Hand-over after the visit to a supplier of pick-and-place heads. Machine builders bolt its heads into their own lines.

They want soft air-driven finger grippers for small finished parts that steel jaws mark. One set serves a head with two rows: four that grip from outside and four that grip in a bore. They expect 500 sets a year.

- Work: outside, 2 to 12 mm thick, mostly moulded plugs 7.2 mm in diameter, lying on their side. Inside, bores of 7 to 13 mm, mostly 10 mm steel rings 3.3 mm high.
- Payload 30 g outside and 7 g inside, lifted at 2 g over the whole range. Nothing hard may touch the work.
- Air from the head's control unit, -85 to +100 kPa. Parts come warm from the process: -20 to 110 °C.
- Each gripper hangs from a hollow 8 mm rod with an M5 x 0.8 stud, 4.5 mm long, with its own seal. Pitch is 26 mm in the outside row and 20 mm in the inside row.
- The inside row's rods are sprung. Each slides in a guide with a flat 12 mm end, which comes down on the gripper and must land softly.
- Port face to fingertips: 60 mm at most outside, 50 mm inside. A set may weigh 220 g.
- Every gripper must be aimed after its thread is tight, at any angle, and then resist a 0.2 N m knock. Outside grippers are re-aimed at each job change, inside ones once.
- One million grips before the soft part is replaced, on the machine and without tools.
- Price: 280 euros a set ex works.

We would make it as usual: rubber presses, injection moulding, lathes, mills, sheet metal and assembly in house; casting, printing, plating, anodising, springs and standard hardware from suppliers.

The designer's answer:

**What the fingers must press**

A 30 g part lifted at 2 g pulls with 0.030 x 9.81 x 3 = 0.88 N. I assume friction of 0.5 between silicone and work. With two pads, each must press 0.88 N. For 7 g the pull is 0.21 N, and three pads need 0.14 N each. These are small forces. The hard parts are the range of sizes, the pitch and a million bends.

I could build a gripper from separate soft fingers on a metal manifold. Three round fingers for a bore, each with its own 7.4 mm nozzle and 2 mm walls, would fill a circle of 24.6 mm. The inside row has only 20 mm of pitch, and each finger adds a seal. I choose one hollow moulding with one port. The rubber is then hinge, spring and drive together, and there is no cylinder or linkage to pay for or carry.

For the plug on its side I take two fingers, one on each flank. In a bore, two pads would let the ring swing about the line between them, so there I take three.

**Thin wall inside, thick wall outside**

Each finger has an air room with a thin wall toward the gap and a thicker one outside. Pressure stretches the thin wall and the finger bends outward; vacuum draws it in. The outside gripper closes on vacuum and the inside one grips on pressure.

The two-finger beak is 18.6 by 16 mm at the root and 29.3 long. With its rounded corners it sweeps about 23.6 mm when turned, inside the 26 mm pitch. The gap opens 14.8 mm below the root. The gap wall is about 1.2 mm, the outer wall about 2 mm. At the bend, 15.5 mm down, the room is about 3.9 by 9.4 mm, so 85 kPa pulls with about 3 N, some 3 mm inside the thick wall. That makes 9 N mm, or 0.9 N at the pad's middle 10.2 mm below. The plug also holds the fingers slightly spread, so I expect about 1 N, to be tested. Each pad has a 3 mm high seat between two lips, which cradles the 7.2 mm plug.

The three-finger beak is 13.5 mm across and 24 long. Its slots widen from about 2.4 mm at the root to 4.7 at the end, to leave the fingers room to close. Gap walls are 0.9 mm, outer walls 1.3 to 2. The pads stand 10 mm across as moulded and reach 1.8 mm into the ring's bore. Only a 0.8 mm bead at each tip bears; a plain pad on a bowed finger could push the ring off its edge. I expect 0.2 N a pad at 100 kPa, again to be tested.

Both beaks are tear-resistant silicone, 50 and 55 Shore A, which suits the temperatures and the work. Gluing two half shells would put a seam through the walls that flex. I mould each beak whole round one core and pull the core out through the port. At 2,000 a year of each, compression moulds suit the price better than injection tools. The cost is stretch at stripping: about 60 percent at the black port, and 48 percent at the grey one, where a 9.5 mm chamber passes 6.4 mm.

**A beak that pulls off by hand**

A clamp band would need a tool, so each beak snaps over a nozzle. The black port of 8.4 mm stretches over a 10 mm stem, the grey one of 6.4 over 7.4. That grip is also the seal. A flange below sits in a groove in the rubber. At 100 kPa the air pushes the black beak off with 0.1 x 78.5 = 8 N, and the flange stands 0.9 mm proud of the stem to resist it. A 30 degree cone opens the port during fitting. Wetted with alcohol, I estimate 40 N for the black beak and 30 N for the grey.

**Aiming after the thread is tight**

An M5 thread stops where it likes, so each gripper needs a swivel. A lock nut would let the head hang on a part-turned thread and lose its seal. I use a plain spigot with an O-ring squeezed radially, which seals at any angle.

The outside grippers are re-aimed often. A set screw dents its seat, and a small correction then slides back into the dent. So stem and sleeve end in 6.8 mm necks, and a split clamp grips both. Two M2 screws at 0.2 N m give about 500 N each. If the necks differ slightly, the weaker still gets about a third of the 1,000 N: 2 x 320 x 0.15 x 3.4 mm = 0.33 N m. Rims on the necks sit in a recess in the clamp, so the head stays on while the screws are slack.

The inside grippers are set once, at 20 mm pitch. With its screw heads, a 16 mm clamp would sweep 19.9 mm and leave 0.1 mm to the next one. Here three M2.5 set screws, sunk in a 13 mm hexagon, press in a groove in the adapter: 3 x 300 N x 0.15 x 2.25 mm = 0.30 N m. The groove is 1.2 mm deep, so the screws still catch when slackened two turns.

**Metal parts, air and the sprung guide**

Stem, sleeve, hex nozzle and adapter are free-cutting brass from hexagon bar, nickel plated. The spanner flats come with the bar, which serves the price. The clamp halves are one milled part used twice, each with one clear and one tapped hole. The holder is stainless 303, turned and cross tapped; its small threads carry the set screws and need no plating. The grey nozzle is aluminium, for weight at the far end. It has a key socket in its nose, as its round collar offers no flats.

All sixteen O-rings are 3.5 x 1. Each sits between a 3.6 mm floor and a 5.2 mm bore, so the 1 mm cord is squeezed to 0.8. They are HNBR, since ordinary nitrile is marginal at 110 °C. Air runs down the middle through a bore of at least 2 mm, so no hose hangs beside the fingers. There is no wiring.

For the sprung guide I snap a silicone cap over the holder's boss. It stands 0.4 mm above the port face, so the guide meets rubber first.

**Putting it together**

Black: O-ring on the stem, sleeve over the spigot, clamp halves round the rims, one screw from each side. Then the nozzle with its O-ring at 1 N m, and the wetted beak. The swivel slips well below that torque, so the fitter holds the sleeve's own hexagon. Grey: cap on the holder, adapter with two O-rings into it, three set screws, nozzle, beak. Clamp and set screws get thread lock, which has to be renewed on the clamps as they are re-aimed. In service only the beak comes off.

**Check against the request**

- Outside work 2 to 12 mm: to be tested; I expect the tips to touch at -46 kPa and to stand 15 mm apart at 100 kPa.
- Bores 7 to 13 mm: to be tested; I expect the pads to go from 5.7 to 15 mm.
- Payload at 2 g over the whole range: missed. On the plug two pads hold 1.0 N against 0.88, and in the 10 mm ring three hold 0.30 N against 0.21, both to be tested. On 2 mm work about 0.4 N a pad is left, enough for 14 g. In a 15 mm bore 0.09 N is left, enough for 4.6 g; I would quote that near 13 mm too until tested. Before release both ends need a second pair of beaks with thicker pads, so that the fingers bend no further there than on the plug and the ring. The pad sizes have to be worked out and tested, and it costs two more moulds.
- Nothing hard on the work: met, only silicone touches it.
- Air and -20 to 110 °C: to be tested. The rubbers suit the heat, but sealing at both limits is unproven, and at -85 kPa I expect the walls of the black finger rooms nearly to meet. If they do so before the grip is full, the gap wall has to be thicker.
- M5 rod: met, with 4.6 mm of thread in the holder and 6.2 in the stem for the 4.5 mm stud.
- Pitch: met outside, 23.6 mm swept at 26. Inside it isn't shown: the grey fingers take about 15.3 mm at 60 kPa, but with no ring to stop them 100 kPa opens them further, in proportion to 5.7 + 9.3 x 128 / 88 = 19.2 mm across the pads, at a pitch of 20. That has to be tested, and the pressure in an empty gripper limited if neighbours touch.
- Soft landing: to be tested. The guide meets the cap first, but the rubber has only 0.4 mm to give before metal meets metal. The buyer has yet to give the spring force and landing speed, from which I must work out how far the cap has to stand proud.
- Length: met, 54.2 and 43.4 mm from port face to tips, or 43.8 over the cap, against 60 and 50.
- Mass: met, an estimated 160 to 180 g a set of the 220 allowed.
- Aim at any angle: met, as both swivels are round and turn through a full circle until locked.
- Knock of 0.2 N m: missed. The swivels hold 0.33 and 0.30 N m at friction 0.15, but the beaks sit on round nozzles by rubber friction alone. With an estimated 0.3 MPa on the grey stem that is 0.3 x 74 x 0.5 x 3.7 mm = 0.04 N m; the black one is to be tested, though the same pressure gives it only 0.3 x 157 x 0.5 x 5 mm = 0.12 N m. A knocked beak is turned back by hand. Before release each beak must be keyed to its nozzle against turning, and the hold tested at 0.2 N m; pulling off gets harder. The shape of the keys has to be worked out: on the grey beak they must carry the missing 0.16 N m, which at a radius of 5.2 mm is 31 N, in a ring of rubber only 3 mm wide. The model has neither these keys nor the second pair of beaks with thicker pads yet.
- One million grips: to be tested. I expect about 30 percent stretch at full opening.
- Beak change without tools: to be tested on the keyed beaks, which will need more than the forces above.
- 280 euros: not costed; parts, labour and moulds, with the keys and the second pair of beaks, have to be added up before an offer. One O-ring size, hexagon bar, a repeated clamp half and simple moulds serve it.

Some weak spots stay open. The grey beak drops its ring when vented, so the machine needs a check valve; the buyer must be asked whether the control unit has one. The vented black beak drops work under 5 mm and keeps thicker work until a pulse of pressure, about 25 kPa for the plug and more for thicker work. The ports may tear at stripping, so first samples are inspected there; if they do tear, the core has to be made to come apart. A grey holder can stop with one set screw facing its neighbour, out of a driver's reach. So all three are slackened before the gripper goes on its rod, and the other two lock it by pressing the adapter against its 7 mm bore: (2 x 2.25 + 3.5 mm) x 300 N x 0.15 = 0.36 N m.

design.py (build123d, millimetres) builds the pieces and their assembly, and ends with product, the parts list, where each made piece names the folder of its shop programs. Its other words: bodies: what moves as one, the first standing still; joins: how the copies of a body hold; joints: a tree, each at 0 in the pose drawn; holds_by: the pair that keeps a setting, or hand, or load; loose: taken away before the rest moves; order: each copy with the way it comes from, and how far; show: about six seconds of the product at work; stands: false if it is held, hung or bolted down; mounted: what a wall, door or bench holds; part_of: the larger machine; limbs: a latch, tab or flap that bends as part of its piece; yearly: how many are made in a year; spec: the ratings, loads, sizes and flows of such a product; drives: what moves each axis; tools: tool points with their payload.

FILE: design.py
"""Soft pneumatic beak grippers: a row of four with two fingers, and a row of four with three."""

from math import atan2, cos, radians, sin, tan

from build123d import *


# Air joints: M5 x 0.8 (ISO 261, 6H/6g when plated), one diameter long, tightened to 1 N m. Each stud has an O-ring in its relief;
# the machine's rod brings its own seal to the top port (ISO 16030).
air_bore = 2
m5, m5_pitch, m5_drill = 5, 0.8, 4.2
stud_length, relief_d, relief_length, stud_chamfer = 6.5, 3.6, 1.5, 0.6
mouth_d, mouth_depth = 5.2, 1.5  # squeezes the O-ring by a fifth
tap_depth, drill_depth, drill_angle, port_sink_d = 6.2, 7.4, 140, 5.4
seal_bore, cord, seal_groove, seal_lead = 3.5, 1, 1.3, 0.4  # O-ring, its groove's width and a 30 degree lead-in
lead_in, edge_break = 0.3, 0.2
small_hex, small_hex_d, hex_bevel = 8, 9, 30  # across flats, and over the turned corners

# Two-finger beak, tear-resistant silicone of 50 Shore A: z = 0 is its root face
flat_width, flat_length, flat_straight = 18.6, 29.3, 10
flat_knee, flat_tip = (8.1, -19.5), 5.6  # half widths
flat_belly = (8.9, -14.5)
flat_depth, flat_tip_depth = 16, 9
flat_corner, flat_rim = 1.2, 0.4
gap_point, gap_radius, gap_knee, gap_half = -11.2, 1.45, (2.45, -19.4), 3.35  # the V between the fingers
arch_point, arch_radius, arch_knee, arch_foot = -9.6, 0.65, (4.15, -19.4), 3.7  # the bevel's edge on both faces
bevel_start = 5.3  # from the middle plane
pad_top, lip_half, seat_half, seat_z, seat_height, lip_slope = -22.8, 3, 3.45, -25.7, 3, 0.3
flat_wall, flat_face_wall, flat_gap_wall = 2.7, 2.2, 1.3
flat_chamber_floor, flat_chamber_corner, flat_chamber_blend = -13.8, 4.5, 2.2
flat_room_rows = [(-10, 6.3, 10, 2.5), (-17, 6.5, 9.3, 1.6), (-21.2, 5.7, 8.1, 0.65)]  # z, outer side, depth, corner
flat_room_end = 0.35
flat_port_d, flat_port_depth = 8.4, 8
flat_groove_d, flat_groove_z = 11, -5

# Nozzles
flat_stem_d, flat_flange_d = 10, 11.8  # each stem stretches its port by about a sixth
bead_z, bead_height, bead_land = -1.8, 0.35, 0.5  # the sealing bead on the hex nozzle's stem, clear of the swelling chamber
round_stem_d, round_flange_d = 7.4, 9.4
flange_land, nose_angle, nose_play, port_lead = 0.6, 30, 0.4, 0.5  # one cone runs from inside the port's size up to the flange
groove_land = 0.8  # of the groove in the rubber
thin_hex, thin_hex_d, thin_hex_height = 12, 13.6, 3
collar_d, collar_height, collar_chamfer = 13.4, 3, 0.4  # the head of the round nozzle
key_size, key_depth = 4.05, 2.5  # socket in its nose for a 4 mm key (ISO 2936)

# Clamped swivel of the two-finger gripper
sleeve_hex_height, stem_hex_height = 7.2, 7.5
neck_d, neck_length = 6.8, 3.6
# Both necks end in a rim. The clamp's recess takes the two rims, which keeps the head on while the screws are slack,
# and leaves a land on each side of the screws, so that each neck gets its share of their force.
rim_d, rim_length = 7.8, 1.5
recess_d, recess_height = 8, 3.2
play = 0.05  # comes off each spigot
spigot_d = mouth_d - play
spigot_length, spigot_seal_at, socket_depth = 3.8, 2.2, 4.1
clamp_width, clamp_height, clamp_corner, screw_offset = 16, 7, 1.2, 6
clamp_depth, clamp_slit = 12.5, 0.6
m2, m2_pitch, m2_clear, m2_length = 2, 0.4, 2.4, 10  # tightened to 0.2 N m
m2_head_d, m2_head_height, m2_key, m2_key_depth, counterbore_d, m2_sink_d = 3.8, 2, 1.5, 1.1, 4.4, 2.5

# Three-finger beak, tear-resistant silicone of 55 Shore A: z = 0 is its root face
fingers = 3
round_d, round_length, round_straight = 13.5, 24, 10
round_tip_d, round_pad = 10.3, 2
pad_d, pad_offset = 5.6, 2.2  # the three pads close to one round that enters a 6 mm bore
pad_bead, pad_relief = 0.8, 0.4  # only the bead at the tip bears in the bore, however the finger bows
slot_top, slot_roof, slot_ramp, slot_corner = -8, -10, 2, 0.7
slot_halves = (1.2, 2.2, 2.4)  # at its top, middle and end, as far out as the body's rim
slot_inner_halves = (0.45, 0.85, 2.2)  # the same at the axis: the fingers fill the middle
round_rim, finger_ridge, ridge_flat = 0.4, 1.5, 1.7  # near the root each ridge is flattened, that far from the axis
round_port_d, round_port_depth = 6.4, 5.8
round_groove_d, round_groove_z = 8.6, -3.2
chamber_d, chamber_blend, round_gap_wall, round_web = 9.5, 1, 0.9, 1
round_room_rows = [(-7.5, 9.4, 3.5, 0.6), (-13.5, 9.4, 1.9, 0.6), (-16.5, 9, 0.8, 0.5),
                   (-19.5, 8.3, 0.6, 0.35)]  # z, outer diameter, radius at the ridge, corner
round_room_end = 0.25

# Locked swivel of the three-finger gripper
adapter_hex_height = 4.7
holder_hex, holder_hex_height, holder_bevel, land_height = 13, 4.6, 15, 0.5
land_d = 8.6
swivel_length, swivel_depth, swivel_seal_at = 7, 7.1, 5.8
journal_d, journal_length, journal_depth = 7, 4.75, 4.9  # wider than the O-ring, which so clears the cross holes
lock_d, lock_width = 4.5, 2.7  # groove in which the set screws still catch when slackened two turns
set_screws, set_d, set_pitch, set_sink_d, set_slot = 3, 2.5, 0.45, 2.8, 0.4  # slotted, with a flat point (ISO 4766)
set_length, set_point, set_slot_depth = 4, 0.5, 0.8  # tightened to 0.15 N m
boss_d, boss_height, boss_chamfer, boss_neck_d, boss_neck_length = 10, 6.6, 0.7, 8.6, 1.6  # round the M5 port
# The cap is a soft buffer, snapped over the boss. It stands proud of the port, and meets the guide of the machine's sprung rod first.
cap_d, cap_foot_d, cap_belly = 15.2, 13.8, 3
cap_top_d, cap_height, cap_edge = 12.6, 7, 1
cap_bore, cap_rib_height = 9.7, 1.4

# Workpieces
plug_d, plug_face_d, plug_step, plug_core_d, plug_key = 7.2, 5, 0.6, 2.3, 0.5
plug_length, plug_core_length = 11, 4
ring_d, ring_lower_d, ring_groove_d, ring_mouth_d = 13.1, 12.7, 12.1, 12.1
ring_height, ring_band, ring_groove = 3.3, 1.3, 0.5
ring_foot_d, ring_foot = 12.4, 0.8
ring_bore, ring_mouth_depth = 10, 0.6
ring_top = -21.6

# The two rows: pitch, and where the beaks' roots lie
per_row = 4
round_pitch, round_row_y, round_row_z = 20, -70, ring_height - ring_top
flat_pitch, flat_row_y, flat_row_z = 26, 0, round_row_z + 47.2
# Each hexagon stops at its own angle as its thread comes tight
stem_turns, nozzle_turns = (20, 27, 24, 20), (46, -2, 29, -7)
holder_turns, adapter_turns, set_turn = (11, 2, -2, 9), (0, 0, -12, 21), 25

# The fingers bend at their roots: pressure (100 kPa at most) spreads them, vacuum (-85 kPa) closes them.
# The beaks are drawn as moulded; stretched over their nozzles, they rest with their tips a little closer.
# Vented, the three pads stand 9 across: they enter the ring and drop it, and hold it only under pressure.
# Vented, the two tips stand 5 apart: thinner work drops, and thicker work such as the plug is let go by a pulse of 25 kPa.
flat_bend_at, flat_range = (5.3, -15.5), (-12.5, 19)  # tips touch at -46 kPa and stand 15 apart at 100 kPa
round_bend_at, round_range = (4.5, -13), (-12, 14)  # pads 5.7 across at -28 kPa and 15 across at 60 kPa
round_finger_face = ridge_flat - play  # the plane that parts the rear finger from its neighbours
air_bar, finger_speed, work_drop = 1, 150, 8  # the speed is an estimate, set by the machine's valve
flat_newtons, flat_kg = 1, 0.03  # grip at a pad at -85 kPa, and payload
round_newtons, round_kg = 0.2, 0.007  # the same at 100 kPa
# With friction 0.5, work of the plug's and the ring's size may be lifted at 2 g. Toward the ends of the ranges bending takes part of the force:
# 0.4 N is left on 2 mm work and 0.09 N in a 15 mm bore, where the full payload is lifted at 0.3 g and 0.9 g.

# Heights that follow, from the beaks' roots
sleeve_length = sleeve_hex_height + neck_length
stem_length = neck_length + stem_hex_height
clamp_z = thin_hex_height + sleeve_length
holder_z = collar_height + adapter_hex_height
holder_shoulder = land_height + holder_hex_height
holder_length = holder_shoulder + boss_height
lock_at = land_height + holder_hex_height / 2
mouth_seal_at = (seal_lead + mouth_depth) / 2  # amid the mouth's straight part

UP = (Align.CENTER, Align.CENTER, Align.MIN)
DOWN = (Align.CENTER, Align.CENTER, Align.MAX)


def turned(outline):
    """A solid about Z from (diameter, z) corners, closed along the axis."""
    points = [(d / 2, z) for d, z in outline]
    ends = [(0, z) for r, z in (points[-1], points[0]) if r]
    with BuildPart() as solid:
        with BuildSketch(Plane.XZ):
            with BuildLine():
                Polyline(*points, *ends, close=True)
            make_face()
        revolve(axis=Axis.Z)
    return solid.part


def hex_corner(flats, bevel=hex_bevel, corner_d=None):
    """A hexagon's end: the diameter of its flat face, that over its corners, and the bevel's depth there."""
    face_d, corner_d = flats - edge_break, corner_d or flats / cos(radians(30)) + edge_break
    return face_d, corner_d, (corner_d - face_d) / 2 * tan(radians(bevel))


def hexagon(flats, z, height, corner_d=None, bevel=hex_bevel):
    """Hexagon bar from z upward, with its corners bevelled at both ends and, given a diameter, turned down to it."""
    face_d, corner_d, drop = hex_corner(flats, bevel, corner_d)
    with BuildPart() as bar:
        with BuildSketch(Plane.XY.offset(z)):
            RegularPolygon(flats / 2, 6, major_radius=False)
        extrude(amount=height)
        add(turned([(face_d, z), (corner_d, z + drop), (corner_d, z + height - drop), (face_d, z + height)]), mode=Mode.INTERSECT)
    return bar.part


def stud_outline(shoulder, way=1):
    """An M5 stud on a shoulder, from its relief to its tip."""
    steps = [(relief_d, 0), (relief_d, relief_length), (m5, relief_length), (m5, stud_length - stud_chamfer), (m5 - 2 * stud_chamfer, stud_length)]
    return [(d, shoulder + way * height) for d, height in steps]


def mouth_outline(d, depth, face=0, way=1):
    """A bored seat with its lead-in, from a face inward."""
    return [(d + 2 * seal_lead * tan(radians(30)), face), (d, face + way * seal_lead), (d, face + way * depth)]


def drill_point(d):
    return d / 2 / tan(radians(drill_angle / 2))


def countersink(d, z):
    """A 90 degree cone, down from a face."""
    return turned([(d, z), (0, z - d / 2)])


def blind_m5_outline(face=0, way=1):
    """A blind M5 hole with a flat floor, from a face inward."""
    steps = [(m5, 0), (m5, tap_depth), (m5_drill, tap_depth), (m5_drill, drill_depth)]
    return [(d, face + way * depth) for d, depth in steps]


def barb_outline(port_d, stem_d, flange_d, groove_z, bead=()):
    """The part of a nozzle that lies in the rubber, from its nose up: cone, flange and stem."""
    nose_d, under = port_d - nose_play, groove_z - flange_land
    return [(nose_d, under - (flange_d - nose_d) / 2 / tan(radians(nose_angle))), (flange_d, under), (flange_d, groove_z - edge_break),
            (flange_d - 2 * edge_break, groove_z), (stem_d, groove_z), *bead, (stem_d, 0)]


def port_outline(port_d, groove_d, groove_z, depth):
    """A beak's port with its lead-in and retaining groove, from the root face down into the chamber."""
    under = groove_z - groove_land
    return [(port_d + 2 * port_lead, 0), (port_d, -port_lead), (port_d, groove_z), (groove_d, groove_z), (groove_d, under),
            (port_d, lead_in - depth), (port_d, -depth)]


flat_seat = port_outline(flat_port_d, flat_groove_d, flat_groove_z, flat_port_depth)
round_seat = port_outline(round_port_d, round_groove_d, round_groove_z, round_port_depth)
bead_d, bead_foot = flat_stem_d + 2 * bead_height, bead_z - bead_land - bead_height / tan(radians(nose_angle))
flat_bead = [(flat_stem_d, bead_foot), (bead_d, bead_z - bead_land), (bead_d, bead_z - edge_break), (bead_d - 2 * edge_break, bead_z), (flat_stem_d, bead_z)]
flat_barb = barb_outline(flat_port_d, flat_stem_d, flat_flange_d, flat_groove_z, flat_bead)
round_barb = barb_outline(round_port_d, round_stem_d, round_flange_d, round_groove_z)
face_lean = atan2((flat_depth - flat_tip_depth) / 2, flat_length - flat_straight)


def both_sides(half):
    """The corners of one half of a symmetric outline, followed by their mirror images."""
    return [*half, *[(-x, z) for x, z in reversed(half) if x]]


def flat_form():
    """The two-finger beak before its gap is cut."""
    side = [(flat_width / 2, 0), (flat_width / 2, -flat_straight), flat_belly, flat_knee, (flat_tip, -flat_length)]
    face = [(flat_depth / 2, 0), (flat_depth / 2, -flat_straight), (flat_tip_depth / 2, -flat_length)]
    with BuildPart() as form:
        with BuildSketch(Plane.XZ):
            with BuildLine():
                Polyline((0, 0), side[0], side[1])
                flank = Line(side[3], side[4])
                Spline(*side[1:4], tangents=[(0, -1), flank % 0])
                Line(side[4], (0, -flat_length))
                mirror(about=Plane.YZ)
            make_face()
        extrude(amount=flat_depth, both=True)
        with BuildSketch(Plane.YZ) as taper:
            Polygon(*both_sides(face)[::-1], align=None)
            fillet(taper.vertices().group_by(Axis.Y)[1], flat_straight)
        extrude(amount=flat_width, both=True, mode=Mode.INTERSECT)
        fillet([edge for edge in form.edges() if abs((edge % 0.5).Z) > 0.5], flat_corner)
        rims = form.edges().group_by(Axis.Z)
        fillet(rims[0] + rims[-1], flat_rim)
    return form.part


def pointed_arch(plane, point, radius, knee, foot):
    """An arch with a rounded point, on a plane whose origin lies at the end of the beak's straight part."""
    with BuildSketch(plane) as arch:
        corners = both_sides([(0, point), knee, (foot, pad_top)])
        Polygon(*[(x, (z + flat_straight) / plane.y_dir.Z) for x, z in reversed(corners)], align=None)
        fillet(arch.vertices().sort_by(Axis.Y)[-1], radius)
    return arch.sketch


def flat_gap():
    """The gap between the two fingers, bevelled out to both faces."""
    inner = Plane((0, -bevel_start, -flat_straight), (1, 0, 0), (0, -1, 0))
    outer = Plane((0, -flat_depth / 2 - play, -flat_straight), (1, 0, 0), (0, -cos(face_lean), -sin(face_lean)))
    vee = pointed_arch(inner, gap_point, gap_radius, gap_knee, gap_half)
    arch = pointed_arch(outer, arch_point, arch_radius, arch_knee, arch_foot)
    with BuildPart() as gap:
        loft([vee, arch], ruled=True)
        mirror(about=Plane.XZ)
        extrude(vee, amount=2 * bevel_start, dir=(0, 1, 0))
    return gap.part


def flat_skin():
    """The outside of the two-finger beak."""
    seat_top, seat_foot = seat_z + seat_height / 2, seat_z - seat_height / 2
    pad = [(gap_half, pad_top), (lip_half, pad_top - lip_slope), (lip_half, seat_top + lip_slope), (seat_half, seat_top),
           (seat_half, seat_foot), (lip_half, seat_foot - lip_slope), (lip_half, -flat_length)]
    with BuildPart() as skin:
        add(flat_form())
        add(flat_gap(), mode=Mode.SUBTRACT)
        with BuildSketch(Plane.XZ):  # pads: a seat between two lips
            Polygon(*both_sides(pad)[::-1], align=None)
        extrude(amount=flat_depth, both=True, mode=Mode.SUBTRACT)
    return skin.part


def flat_finger_room():
    """One finger's air room, between a thin wall at the gap and a thick one outside."""
    slope = gap_half / (gap_point - pad_top)
    with BuildPart() as room:
        for z, outer, depth, corner in flat_room_rows:
            inner = slope * (gap_point - z) + flat_gap_wall
            with BuildSketch(Plane(((inner + outer) / 2, 0, z))):
                RectangleRounded(outer - inner, depth, corner)
        loft()
        fillet(room.edges().group_by(Axis.Z)[0], flat_room_end)
    return room.part


def flat_room():
    """Port, shared chamber and both finger rooms."""
    finger = flat_finger_room()
    with BuildPart() as room:
        with BuildSketch(Plane.XY.offset(-flat_port_depth)):
            RectangleRounded(flat_width - 2 * flat_wall, flat_depth - 2 * flat_face_wall, flat_chamber_corner)
        extrude(amount=flat_chamber_floor + flat_port_depth)
        fillet(room.edges().group_by(Axis.Z)[0], flat_chamber_blend)
        with PolarLocations(0, 2):
            add(finger)
        add(turned(flat_seat))
    return room.part


def make_two_finger_beak():
    with BuildPart() as beak:
        add(flat_skin())
        add(flat_room(), mode=Mode.SUBTRACT)
    return beak.part


slot_heights = (slot_top, (slot_top - round_length) / 2, -round_length)


def slot_half(halves, z):
    """Half the width of a slot at that height."""
    (top, middle, end), t = halves, (slot_top - z) / (slot_top + round_length)
    return top + (end - top) * t + (4 * middle - 2 * top - 2 * end) * t * (1 - t)


def round_slot():
    """One slot, which widens from the axis toward -y, with a ramp at its root."""
    rim = round_d / 2
    with BuildPart() as slot:
        for out, halves in ((0, slot_inner_halves), (rim + play, slot_halves)):
            flank, corner = list(zip(halves, slot_heights)), slot_corner * halves[0] / slot_halves[0]
            with BuildSketch(Plane.XZ.offset(out)) as window:
                with BuildLine():
                    corners = both_sides(flank)
                    ThreePointArc(*corners[:3])
                    Line(*corners[2:4])
                    ThreePointArc(*corners[3:])
                    Line(corners[-1], corners[0])
                make_face()
                fillet(window.vertices().group_by(Axis.Y)[-1], corner)
        loft(ruled=True)
        with BuildSketch(Plane.YZ):
            Polygon((rim, slot_roof), (slot_ramp - rim, slot_roof), (-rim - slot_ramp, 2 * slot_top - slot_roof),
                    (-rim - slot_ramp, -2 * round_length), (rim, -2 * round_length), align=None)
        extrude(amount=round_d, both=True, mode=Mode.INTERSECT)
    return slot.part


def round_skin():
    """The outside of the three-finger beak."""
    slot, bead_top, shank_d = round_slot(), pad_bead - round_length, pad_d - 2 * pad_relief
    with BuildPart() as pad:
        add(turned([(shank_d, round_pad - round_length), (shank_d, bead_top + pad_relief), (pad_d, bead_top), (pad_d, -round_length)]))
        fillet(pad.edges().group_by(Axis.Z)[0], round_rim)
    with BuildPart() as skin:
        add(turned([(round_d, 0), (round_d, -round_straight), (round_tip_d, round_pad - round_length)]))
        with PolarLocations(pad_offset, fingers, start_angle=90):
            add(pad.part)
        with PolarLocations(0, fingers):
            add(slot, mode=Mode.SUBTRACT)
        fillet(skin.edges().filter_by(lambda edge: edge.length > round_straight).sort_by_distance((0, 0, slot_heights[1]))[:fingers], finger_ridge)
        with BuildSketch(Plane.XY.offset(slot_roof)):
            RegularPolygon(ridge_flat, fingers, major_radius=False, rotation=-90)
        extrude(amount=-round_length, mode=Mode.SUBTRACT)
    return skin.part


def round_finger_room():
    """The rear finger's air room, between thin walls at the slots and a thick one outside."""
    with BuildPart() as room:
        for z, outer_d, nose, corner in round_room_rows:
            inner, outer = slot_half(slot_inner_halves, z), slot_half(slot_halves, z)
            half_angle = radians(180 / fingers) - atan2(outer - inner, round_d / 2)
            ridge = (inner + round_gap_wall) / sin(half_angle)
            with BuildSketch(Plane.XY.offset(z)) as sector:
                Polygon(*both_sides([(0, ridge), (outer_d * tan(half_angle), ridge + outer_d)]), align=None)
                Circle(outer_d / 2, mode=Mode.INTERSECT)
                fillet(sector.vertices().sort_by(Axis.Y)[1:], corner)
                fillet(sector.vertices().sort_by(Axis.Y)[0], nose)
        loft(ruled=True)
        fillet(room.edges().group_by(Axis.Z)[0], round_room_end)
    return room.part


def round_room():
    """Port, shared chamber and three finger rooms."""
    finger = round_finger_room()
    with BuildPart() as room:
        add(turned([(chamber_d, -round_port_depth), (chamber_d, slot_roof + round_web)]))
        fillet(room.edges().filter_by(GeomType.CIRCLE), chamber_blend)
        with PolarLocations(0, fingers):
            add(finger)
        add(turned(round_seat))
    return room.part


def make_three_finger_beak():
    with BuildPart() as beak:
        add(round_skin())
        add(round_room(), mode=Mode.SUBTRACT)
    return beak.part


def make_hex_nozzle():
    with BuildPart() as nozzle:
        add(hexagon(thin_hex, 0, thin_hex_height, thin_hex_d))
        add(turned(stud_outline(thin_hex_height)))
        add(turned(flat_barb))
        Hole(air_bore / 2)
    return nozzle.part


def neck_outline(end=0, way=1):
    """A neck for the clamp, from the end of its rim to the hexagon."""
    steps = [(rim_d - 2 * edge_break, 0), (rim_d, edge_break), (rim_d, rim_length), (neck_d, rim_length), (neck_d, neck_length)]
    return [(d, end + way * length) for d, length in steps]


def make_swivel_sleeve():
    with BuildPart() as sleeve:
        add(hexagon(small_hex, 0, sleeve_hex_height, small_hex_d))
        add(turned(neck_outline(sleeve_length, -1)))
        Hole(m5 / 2)
        add(turned(mouth_outline(mouth_d, mouth_depth)), mode=Mode.SUBTRACT)
        add(turned(mouth_outline(mouth_d, socket_depth, sleeve_length, -1)), mode=Mode.SUBTRACT)
    return sleeve.part


def groove_ring(z, d=relief_d, width=seal_groove):
    """What a groove takes from a spigot: an O-ring's, unless its floor and width are given."""
    with BuildPart() as groove:
        with Locations((0, 0, z)):
            Cylinder(d, width)
            Cylinder(d / 2, width, mode=Mode.SUBTRACT)
    return groove.part


def make_port_stem():
    with BuildPart() as stem:
        add(turned(neck_outline()))
        Cylinder(spigot_d / 2, spigot_length, align=DOWN)
        chamfer(stem.edges().group_by(Axis.Z)[0], lead_in)
        add(groove_ring(-spigot_seal_at), mode=Mode.SUBTRACT)
        add(hexagon(small_hex, neck_length, stem_hex_height, small_hex_d))
        add(turned(blind_m5_outline(stem_length, -1)), mode=Mode.SUBTRACT)  # M5 port for the machine's hollow rod
        add(countersink(port_sink_d, stem_length), mode=Mode.SUBTRACT)
        Hole(air_bore / 2)
    return stem.part


def make_clamp_half():
    with BuildPart() as half:
        with BuildSketch() as plan:
            with Locations((0, -clamp_slit / 2)):
                Rectangle(clamp_width, (clamp_depth - clamp_slit) / 2, align=(Align.CENTER, Align.MAX))
            chamfer(plan.vertices().group_by(Axis.Y)[0], clamp_corner)
            Circle(neck_d / 2, mode=Mode.SUBTRACT)
        extrude(amount=clamp_height / 2, both=True)
        rims = half.edges().group_by(Axis.Z)
        chamfer(rims[0] + rims[-1], edge_break)
        Cylinder(recess_d / 2, recess_height, mode=Mode.SUBTRACT)
        front = Plane.XZ.offset(clamp_depth / 2)
        with Locations(front * Pos(screw_offset, 0)):
            CounterBoreHole(m2_clear / 2, counterbore_d / 2, m2_head_height)
        with Locations(front * Pos(-screw_offset, 0)):
            CounterSinkHole(m2 / 2, m2_sink_d / 2, counter_sink_angle=90)
    return half.part


def make_round_nozzle():
    thread_top = collar_height - mouth_depth
    with BuildPart() as nozzle:
        Cylinder(collar_d / 2, collar_height, align=UP)
        chamfer(nozzle.edges().group_by(Axis.Z)[-1], collar_chamfer)
        add(turned(round_barb))
        add(turned(mouth_outline(mouth_d, mouth_depth, collar_height, -1)), mode=Mode.SUBTRACT)
        with Locations((0, 0, thread_top)):
            Cylinder(m5 / 2, tap_depth, align=DOWN, mode=Mode.SUBTRACT)
        Hole(m5_drill / 2)
        with BuildSketch(Plane.XY.offset(round_barb[0][1])):
            RegularPolygon(key_size / 2, 6, major_radius=False)
        extrude(amount=key_depth, mode=Mode.SUBTRACT)
    return nozzle.part


def swivel_outline():
    """The adapter's spigot and journal, from the end down."""
    top, step, d = adapter_hex_height + swivel_length, adapter_hex_height + journal_length, journal_d - play
    return [(spigot_d - 2 * lead_in, top), (spigot_d, top - lead_in), (spigot_d, step), (d - 2 * edge_break, step),
            (d, step - edge_break), (d, adapter_hex_height)]


def make_swivel_adapter():
    with BuildPart() as adapter:
        add(hexagon(small_hex, 0, adapter_hex_height, small_hex_d))
        add(turned(stud_outline(0, -1)))
        add(turned(swivel_outline()))
        add(groove_ring(adapter_hex_height + lock_at, lock_d, lock_width), mode=Mode.SUBTRACT)
        add(groove_ring(adapter_hex_height + swivel_seal_at), mode=Mode.SUBTRACT)
        Hole(air_bore / 2)
    return adapter.part


def boss_outline():
    """The holder's boss, from the neck for the cap's rib up."""
    start = holder_shoulder + boss_neck_length
    return [(boss_neck_d, holder_shoulder), (boss_neck_d, start), (boss_d, start),
            (boss_d, holder_length - boss_chamfer / tan(radians(nose_angle))), (boss_d - 2 * boss_chamfer, holder_length)]


def holder_socket_outline():
    """The seat of the adapter's journal, and behind it that of its O-ring."""
    return [*mouth_outline(journal_d, journal_depth), *mouth_outline(mouth_d, swivel_depth - journal_depth, journal_depth)]


set_angles = [90 + k * 360 / set_screws for k in range(set_screws)]


def radial(angle, radius):
    """A place on a set screw's axis, with z pointing outward."""
    return Rot(0, 0, angle) * Pos(radius, 0, lock_at) * Rot(0, 90, 0)


def make_holder():
    with BuildPart() as holder:
        Cylinder(land_d / 2, land_height, align=UP)
        chamfer(holder.edges().group_by(Axis.Z)[0], edge_break)
        add(hexagon(holder_hex, land_height, holder_hex_height, bevel=holder_bevel))
        add(turned(boss_outline()))
        add(turned(holder_socket_outline()), mode=Mode.SUBTRACT)
        Hole(m5 / 2)  # M5 port for the machine's hollow rod
        add(countersink(port_sink_d, holder_length), mode=Mode.SUBTRACT)
        sink = countersink(set_sink_d, holder_hex / 2)
        with Locations(*[radial(angle, 0) for angle in set_angles]):
            Cylinder(set_d / 2, holder_hex, align=UP, mode=Mode.SUBTRACT)
            add(sink, mode=Mode.SUBTRACT)
    return holder.part


def cap_skin():
    """The outside of the cap."""
    with BuildPart() as skin:
        with BuildSketch(Plane.XZ) as section:
            with BuildLine():
                ThreePointArc((cap_foot_d / 2, 0), (cap_d / 2, cap_belly), (cap_top_d / 2, cap_height))
                Polyline((cap_top_d / 2, cap_height), (0, cap_height), (0, 0), (cap_foot_d / 2, 0))
            make_face()
            fillet(section.vertices().group_by(Axis.Y)[-1].sort_by(Axis.X)[-1], cap_edge)
        revolve(axis=Axis.Z)
    return skin.part


def cap_room():
    """The cap's bore, with the rib and its lead-in at the foot."""
    return turned([(boss_neck_d + 2 * port_lead, 0), (boss_neck_d, port_lead), (boss_neck_d, cap_rib_height),
                   (cap_bore, cap_rib_height), (cap_bore, cap_height)])


def make_holder_cap():
    with BuildPart() as cap:
        add(cap_skin())
        add(cap_room(), mode=Mode.SUBTRACT)
    return cap.part


def make_clamp_screw():
    with BuildPart() as screw:
        Cylinder(m2_head_d / 2, m2_head_height, align=UP)
        Cylinder(m2 / 2, m2_length, align=DOWN)
        ends = screw.edges().group_by(Axis.Z)
        chamfer(ends[0] + ends[-1], edge_break)
        with BuildSketch(Plane.XY.offset(m2_head_height)):
            RegularPolygon(m2_key / 2, 6, major_radius=False, rotation=30)
        extrude(amount=-m2_key_depth, mode=Mode.SUBTRACT)
    return screw.part


def make_set_screw():
    with BuildPart() as screw:
        Cylinder(set_d / 2, set_length, align=DOWN)
        chamfer(screw.edges().group_by(Axis.Z)[0], set_point)
        chamfer(screw.edges().group_by(Axis.Z)[-1], edge_break)
        Box(set_d, set_slot, set_slot_depth, align=DOWN, mode=Mode.SUBTRACT)
    return screw.part


def make_o_ring():
    with BuildPart() as ring:
        Torus((relief_d + cord) / 2, cord / 2)
    return ring.part


def make_work_plug():
    with BuildPart() as plug:
        Cylinder(plug_d / 2, plug_length)
        fillet(plug.edges().filter_by(GeomType.CIRCLE), lead_in)
        with Locations((0, 0, plug_length / 2 + plug_step)):
            Cylinder(plug_face_d / 2, plug_step, align=DOWN)
            Box(plug_d / 2 - plug_key, plug_key, plug_step, align=(Align.MAX, Align.MAX, Align.MAX))
            Cylinder(plug_core_d / 2, plug_core_length, align=DOWN, mode=Mode.SUBTRACT)
    return plug.part


def make_work_plug_core():
    with BuildPart() as core:
        with Locations((0, 0, plug_length / 2 + plug_step)):
            Cylinder(plug_core_d / 2, plug_core_length, align=DOWN)
        fillet(core.edges().group_by(Axis.Z)[-1], plug_step)
    return core.part


def make_work_ring():
    under, foot = -ring_band - ring_groove, ring_foot - ring_height
    with BuildPart() as ring:
        add(turned([(ring_d, 0), (ring_d, -ring_band), (ring_groove_d, -ring_band), (ring_groove_d, under),
                    (ring_lower_d, under), (ring_lower_d, foot), (ring_foot_d, foot), (ring_foot_d, -ring_height)]))
        chamfer(ring.edges().group_by(Axis.Z)[0], edge_break)
        CounterBoreHole(ring_bore / 2, ring_mouth_d / 2, ring_mouth_depth)
    return ring.part


def row(pitch, y, z):
    return [Vector((k - (per_row - 1) / 2) * pitch, y, z) for k in range(per_row)]


flat_row, round_row = row(flat_pitch, flat_row_y, flat_row_z), row(round_pitch, round_row_y, round_row_z)


def along(roots, z=0, turns=(0,) * per_row):
    """One place on each gripper of a row, z above its beak's root."""
    return [Pos(root) * Pos(0, 0, z) * Rot(0, 0, turn) for root, turn in zip(roots, turns)]


if __name__ == "__main__":
    port_stem, swivel_sleeve, clamp_half, hex_nozzle = make_port_stem(), make_swivel_sleeve(), make_clamp_half(), make_hex_nozzle()
    holder, holder_cap, swivel_adapter, round_nozzle = make_holder(), make_holder_cap(), make_swivel_adapter(), make_round_nozzle()
    two_finger_beak, three_finger_beak = make_two_finger_beak(), make_three_finger_beak()
    clamp_screw, set_screw, o_ring = make_clamp_screw(), make_set_screw(), make_o_ring()
    work_plug, work_plug_core, work_ring = make_work_plug(), make_work_plug_core(), make_work_ring()
    halves = [place * Rot(0, 0, turn) for place in along(flat_row, clamp_z) for turn in (0, 180)]
    screw_seat = Pos(screw_offset, m2_head_height - clamp_depth / 2, 0) * Rot(90, 0, 0)
    holders = along(round_row, holder_z, holder_turns)
    assembly = Compound(children=[
        *[place * port_stem for place in along(flat_row, clamp_z, stem_turns)],  # Port stem
        *[place * o_ring for place in along(flat_row, clamp_z - spigot_seal_at)],  # Stem seal
        *[place * swivel_sleeve for place in along(flat_row, thin_hex_height)],  # Swivel sleeve
        *[place * clamp_half for place in halves],  # Clamp half
        *[place * screw_seat * clamp_screw for place in halves],  # Clamp screw, thread lock
        *[place * hex_nozzle for place in along(flat_row, 0, nozzle_turns)],  # Hex nozzle
        *[place * o_ring for place in along(flat_row, thin_hex_height + mouth_seal_at)],  # Nozzle seal
        *[place * two_finger_beak for place in along(flat_row)],  # Two finger beak
        *[place * holder for place in holders],  # Holder
        *[place * holder_cap for place in along(round_row, holder_z + holder_shoulder)],  # Holder cap
        *[place * radial(angle, lock_d / 2 + set_length) * Rot(0, 0, set_turn) * set_screw
          for place in holders for angle in set_angles],  # Set screw, thread lock
        *[place * swivel_adapter for place in along(round_row, collar_height, adapter_turns)],  # Swivel adapter
        *[place * o_ring for place in along(round_row, holder_z + swivel_seal_at)],  # Adapter seal
        *[place * round_nozzle for place in along(round_row)],  # Round nozzle
        *[place * o_ring for place in along(round_row, collar_height - mouth_seal_at)],  # Nozzle seal
        *[place * three_finger_beak for place in along(round_row)],  # Three finger beak
        *[place * Rot(90, 0, 0) * work_plug for place in along(flat_row, seat_z)],  # Work plug
        *[place * Rot(90, 0, 0) * work_plug_core for place in along(flat_row, seat_z)],  # Work plug core
        *[place * work_ring for place in along(round_row, ring_top)],  # Work ring
    ])


def thread(male, d, pitch, start, end):
    """A thread along Z between two heights, or between two points."""
    start, end = ([0, 0, p] if isinstance(p, (int, float)) else list(p) for p in (start, end))
    return {"male": male, "d": d, "pitch": pitch, "from": start, "to": end}


def plated(folder, *threads):
    return {"folder": folder, "material": "brass C360", "finish": "nickel", "threads": list(threads)}


pieces = {
    "Two finger beak": {"folder": "two_finger_beak", "material": "silicone", "finish": "#222336 rubber"},
    "Three finger beak": {"folder": "three_finger_beak", "material": "silicone", "finish": "#85838f rubber"},
    "Port stem": plated("port_stem", thread(False, m5, m5_pitch, stem_length, stem_length - tap_depth)),
    "Swivel sleeve": plated("swivel_sleeve", thread(False, m5, m5_pitch, mouth_depth, sleeve_length - socket_depth)),
    "Clamp half": plated("clamp_half", thread(False, m2, m2_pitch, (-screw_offset, -clamp_depth / 2, 0), (-screw_offset, -clamp_slit / 2, 0))),
    "Hex nozzle": plated("hex_nozzle", thread(True, m5, m5_pitch, thin_hex_height + relief_length, thin_hex_height + stud_length)),
    "Round nozzle": {"folder": "round_nozzle", "material": "aluminium 6061-T6", "finish": "#14121c anodised",
                     "threads": [thread(False, m5, m5_pitch, collar_height - mouth_depth, collar_height - mouth_depth - tap_depth)]},
    "Swivel adapter": plated("swivel_adapter", thread(True, m5, m5_pitch, -relief_length, -stud_length)),
    "Holder": {"folder": "holder", "material": "stainless steel 303", "finish": "stainless steel",
               "threads": [thread(False, m5, m5_pitch, holder_length, swivel_depth),
                           *[thread(False, set_d, set_pitch, radial(a, holder_hex / 2).position, radial(a, journal_d / 2).position) for a in set_angles]]},
    "Holder cap": {"folder": "holder_cap", "material": "silicone", "finish": "#f0f0f2 rubber"},
    "Clamp screw, thread lock": {"bought": f"ISO4762 M{m2}x{m2_length}", "finish": "stainless steel"},
    "Set screw, thread lock": {"bought": f"slotted set screw ISO 4766 M{set_d}x{set_length}", "material": "stainless steel 304",
                               "finish": "stainless steel", "grams": 0.1, "threads": [thread(True, set_d, set_pitch, 0, -set_length)]},
    # The O-rings are of hydrogenated nitrile, 70 Shore A, which bears the hot air that the beaks work in
    "Stem seal": {"bought": f"ORING {seal_bore}x{cord}", "material": "rubber HNBR"},
    "Nozzle seal": {"bought": f"ORING {seal_bore}x{cord}", "material": "rubber HNBR"},
    "Adapter seal": {"bought": f"ORING {seal_bore}x{cord}", "material": "rubber HNBR"},
    # The work is the customer's, and no part of what the maker buys or sells
    "Work plug": {"bought": "workpiece, moulded plug 7.2 x 11.6", "material": "PP", "finish": "#7fa6e0 plastic", "grams": 0.5, "prop": True},
    "Work plug core": {"bought": "workpiece, moulded plug 7.2 x 11.6", "material": "PP", "finish": "#1c1238 plastic", "grams": 0.02, "prop": True},
    "Work ring": {"bought": "workpiece, stepped ring 13.1 x 3.3", "material": "stainless steel 304", "finish": "chrome", "grams": 1.2, "prop": True},
}


NUMBERS = range(1, per_row + 1)
ABOVE, BELOW = [0, 0, 1], [0, 0, -1]


def flat_limb(k, name, side):
    x, z = flat_bend_at
    near, far = sorted((0, side * flat_width))
    return {"name": f"black {k} {name} finger", "of": f"Two finger beak-{k}", "range": list(flat_range),
            "box": [[near, -flat_depth, -flat_length - 1], [far, flat_depth, z]],
            "at": list(flat_row[k - 1] + (side * x, 0, z)), "axis": [0, -side, 0]}


def round_limb(k, name, angle, low, high):
    (r, z), c, s = round_bend_at, cos(radians(angle)), sin(radians(angle))
    return {"name": f"grey {k} {name} finger", "of": f"Three finger beak-{k}", "range": list(round_range),
            "box": [[*low, -round_length - 1], [*high, z]],
            "at": list(round_row[k - 1] + (r * c, r * s, z)), "axis": [s, -c, 0]}


flat_limbs = [flat_limb(k, *finger) for k in NUMBERS for finger in (("left", -1), ("right", 1))]
round_limbs = [round_limb(k, *finger) for k in NUMBERS for finger in (
    ("rear", 90, (-round_d, round_finger_face), (round_d, round_d)),
    ("left", 210, (-round_d, -round_d), (0, round_finger_face)),
    ("right", 330, (0, -round_d), (round_d, round_finger_face)))]


def put(copy, way=None, travel=None):
    return {"put": [copy], **({"from": way, "travel": travel} if way else {})}


def flat_steps(k):
    front, back = 2 * k - 1, 2 * k
    return [put(f"Port stem-{k}", BELOW, 10), put(f"Stem seal-{k}", BELOW, 8), put(f"Swivel sleeve-{k}", BELOW, 10),
            put(f"Clamp half-{front}", [0, -1, 0], 12), put(f"Clamp half-{back}", [0, 1, 0], 12),
            put(f"Clamp screw, thread lock-{front}", [0, -1, 0], 14), put(f"Clamp screw, thread lock-{back}", [0, 1, 0], 14),
            {"group": f"hex nozzle {k}", "steps": [put(f"Hex nozzle-{k}"), put(f"Nozzle seal-{k}", ABOVE, 8)]},
            put(f"@hex nozzle {k}", BELOW, 10), put(f"Two finger beak-{k}", BELOW, 12),
            {"put": [f"Work plug-{k}", f"Work plug core-{k}"], "from": BELOW, "travel": work_drop}]


def round_steps(k):
    ways = [radians(angle + holder_turns[k - 1]) for angle in set_angles]
    return [put(f"Holder-{k}", BELOW, 10), put(f"Holder cap-{k}", ABOVE, 10),
            {"group": f"adapter {k}", "steps": [put(f"Swivel adapter-{k}"), put(f"Adapter seal-{k}", ABOVE, 8), put(f"Nozzle seal-{per_row + k}", BELOW, 8)]},
            put(f"@adapter {k}", BELOW, 12),
            *[put(f"Set screw, thread lock-{set_screws * (k - 1) + n}", [cos(way), sin(way), 0], 8) for n, way in enumerate(ways, 1)],
            put(f"Round nozzle-{k}", BELOW, 10), put(f"Three finger beak-{k}", BELOW, 10), put(f"Work ring-{k}", BELOW, 6)]


def pose(flat, three, seconds):
    return {"move": {**{limb["name"]: flat for limb in flat_limbs}, **{limb["name"]: three for limb in round_limbs}}, "seconds": seconds}


work = {**{f"plug {k}": [f"Work plug-{k}", f"Work plug core-{k}"] for k in NUMBERS}, **{f"ring {k}": [f"Work ring-{k}"] for k in NUMBERS}}
work_points = [list(root + (0, 0, seat_z)) for root in flat_row] + [list(root + (0, 0, pad_bead - round_length)) for root in round_row]


def lower_work(mm, seconds):
    return {"move": {f"take {name}": mm for name in work}, "seconds": seconds}


# Each finger's air room is its drive. There are no electrics: the machine's control unit feeds each M5 port through 6 mm tube,
# limits the pressure, and holds it with a check valve when the supply fails.
def air_drive(limb, newtons, lever):
    torque = round(newtons * lever / 1000, 4)
    return {"joint": limb["name"], "by": [limb["of"], limb["name"]], "rated": torque, "peak": torque, "speed": finger_speed, "brake": False}


def air_way(root, port, chamber):
    return {"of": "air", "bar": air_bar, "in": list(root + (0, 0, port - 1)), "out": list(root + (0, 0, chamber - 1)), "bore": air_bore}


beaks = [f"{name} finger beak-{k}" for name in ("Two", "Three") for k in NUMBERS]
heads = {**{f"black head {k}": [f"{name}-{k}" for name in ("Swivel sleeve", "Hex nozzle", "Nozzle seal", "Two finger beak")] for k in NUMBERS},
         **{f"grey head {k}": [*[f"{name}-{k}" for name in ("Swivel adapter", "Adapter seal", "Round nozzle", "Three finger beak")],
                               f"Nozzle seal-{per_row + k}"] for k in NUMBERS}}
locks = [f"Clamp half-{2 * k}" for k in NUMBERS] + [f"Set screw, thread lock-{set_screws * k}" for k in NUMBERS]
swivel_points = [list(root + (0, 0, clamp_z)) for root in flat_row] + [list(root + (0, 0, holder_z + lock_at)) for root in round_row]

product = {
    "name": "Soft pneumatic finger grippers",
    "yearly": 500,  # sets of eight: 2,000 grippers of each model
    "pieces": pieces,
    "bodies": {"stems": [], **heads, **work},
    "joins": [join for k in NUMBERS for join in (
        [f"Two finger beak-{k}", f"Hex nozzle-{k}", "snap"], [f"Three finger beak-{k}", f"Round nozzle-{k}", "snap"],
        [f"Holder cap-{k}", f"Holder-{k}", "snap"],
        *[[f"Clamp half-{n}", f"Port stem-{k}", "clamp"] for n in (2 * k - 1, 2 * k)])],
    "joints": [*[{"name": f"turn {head}", "type": "hinge", "on": "stems", "moves": head, "at": at, "axis": ABOVE, "holds_by": [lock, heads[head][0]]}
                 for head, at, lock in zip(heads, swivel_points, locks)],
               *[{"name": f"take {name}", "type": "slide", "on": head, "moves": name, "at": at, "axis": BELOW, "range": [0, work_drop],
                  "loose": True, "holds_by": [beak, work[name][0]]} for name, at, beak, head in zip(work, work_points, beaks, heads)]],
    "limbs": flat_limbs + round_limbs,
    "order": [step for steps in (flat_steps, round_steps) for k in NUMBERS for step in steps(k)],
    "show": [pose(flat_range[1], round_range[0], 0.9), lower_work(work_drop, 0.8), pose(flat_range[0], round_range[1], 1.2),
             pose(flat_range[1], round_range[0], 1.2), lower_work(0, 0.8), pose(0, 0, 1)],
    # The fingers of one beak share one port and always move together; each is listed by itself
    "drives": [*[air_drive(limb, flat_newtons, flat_bend_at[1] - seat_z) for limb in flat_limbs],
               *[air_drive(limb, round_newtons, round_bend_at[1] + round_length - pad_bead) for limb in round_limbs]],
    "tools": [{"on": beak, "at": at, "payload_kg": flat_kg if "Two" in beak else round_kg} for beak, at in zip(beaks, work_points)],
    "spec": {"grams": 160,
             "celsius": [-20, 110],
             "mates": [[f"{name}-{k}", "M5"] for name in ("Port stem", "Holder") for k in NUMBERS],
             "loads": [{"in": beak, "bar": air_bar} for beak in beaks],
             # Each air way ends blind in the beak: "out" is its chamber, and the air leaves by the port
             "flows": [*[air_way(root, clamp_z + stem_length, -flat_port_depth) for root in flat_row],
                       *[air_way(root, holder_z + holder_length, -round_port_depth) for root in round_row]]},
    "stands": False,
    "part_of": "pick-and-place robot",
    "mounted": [f"{name}-{k}" for name in ("Port stem", "Holder") for k in NUMBERS],
}
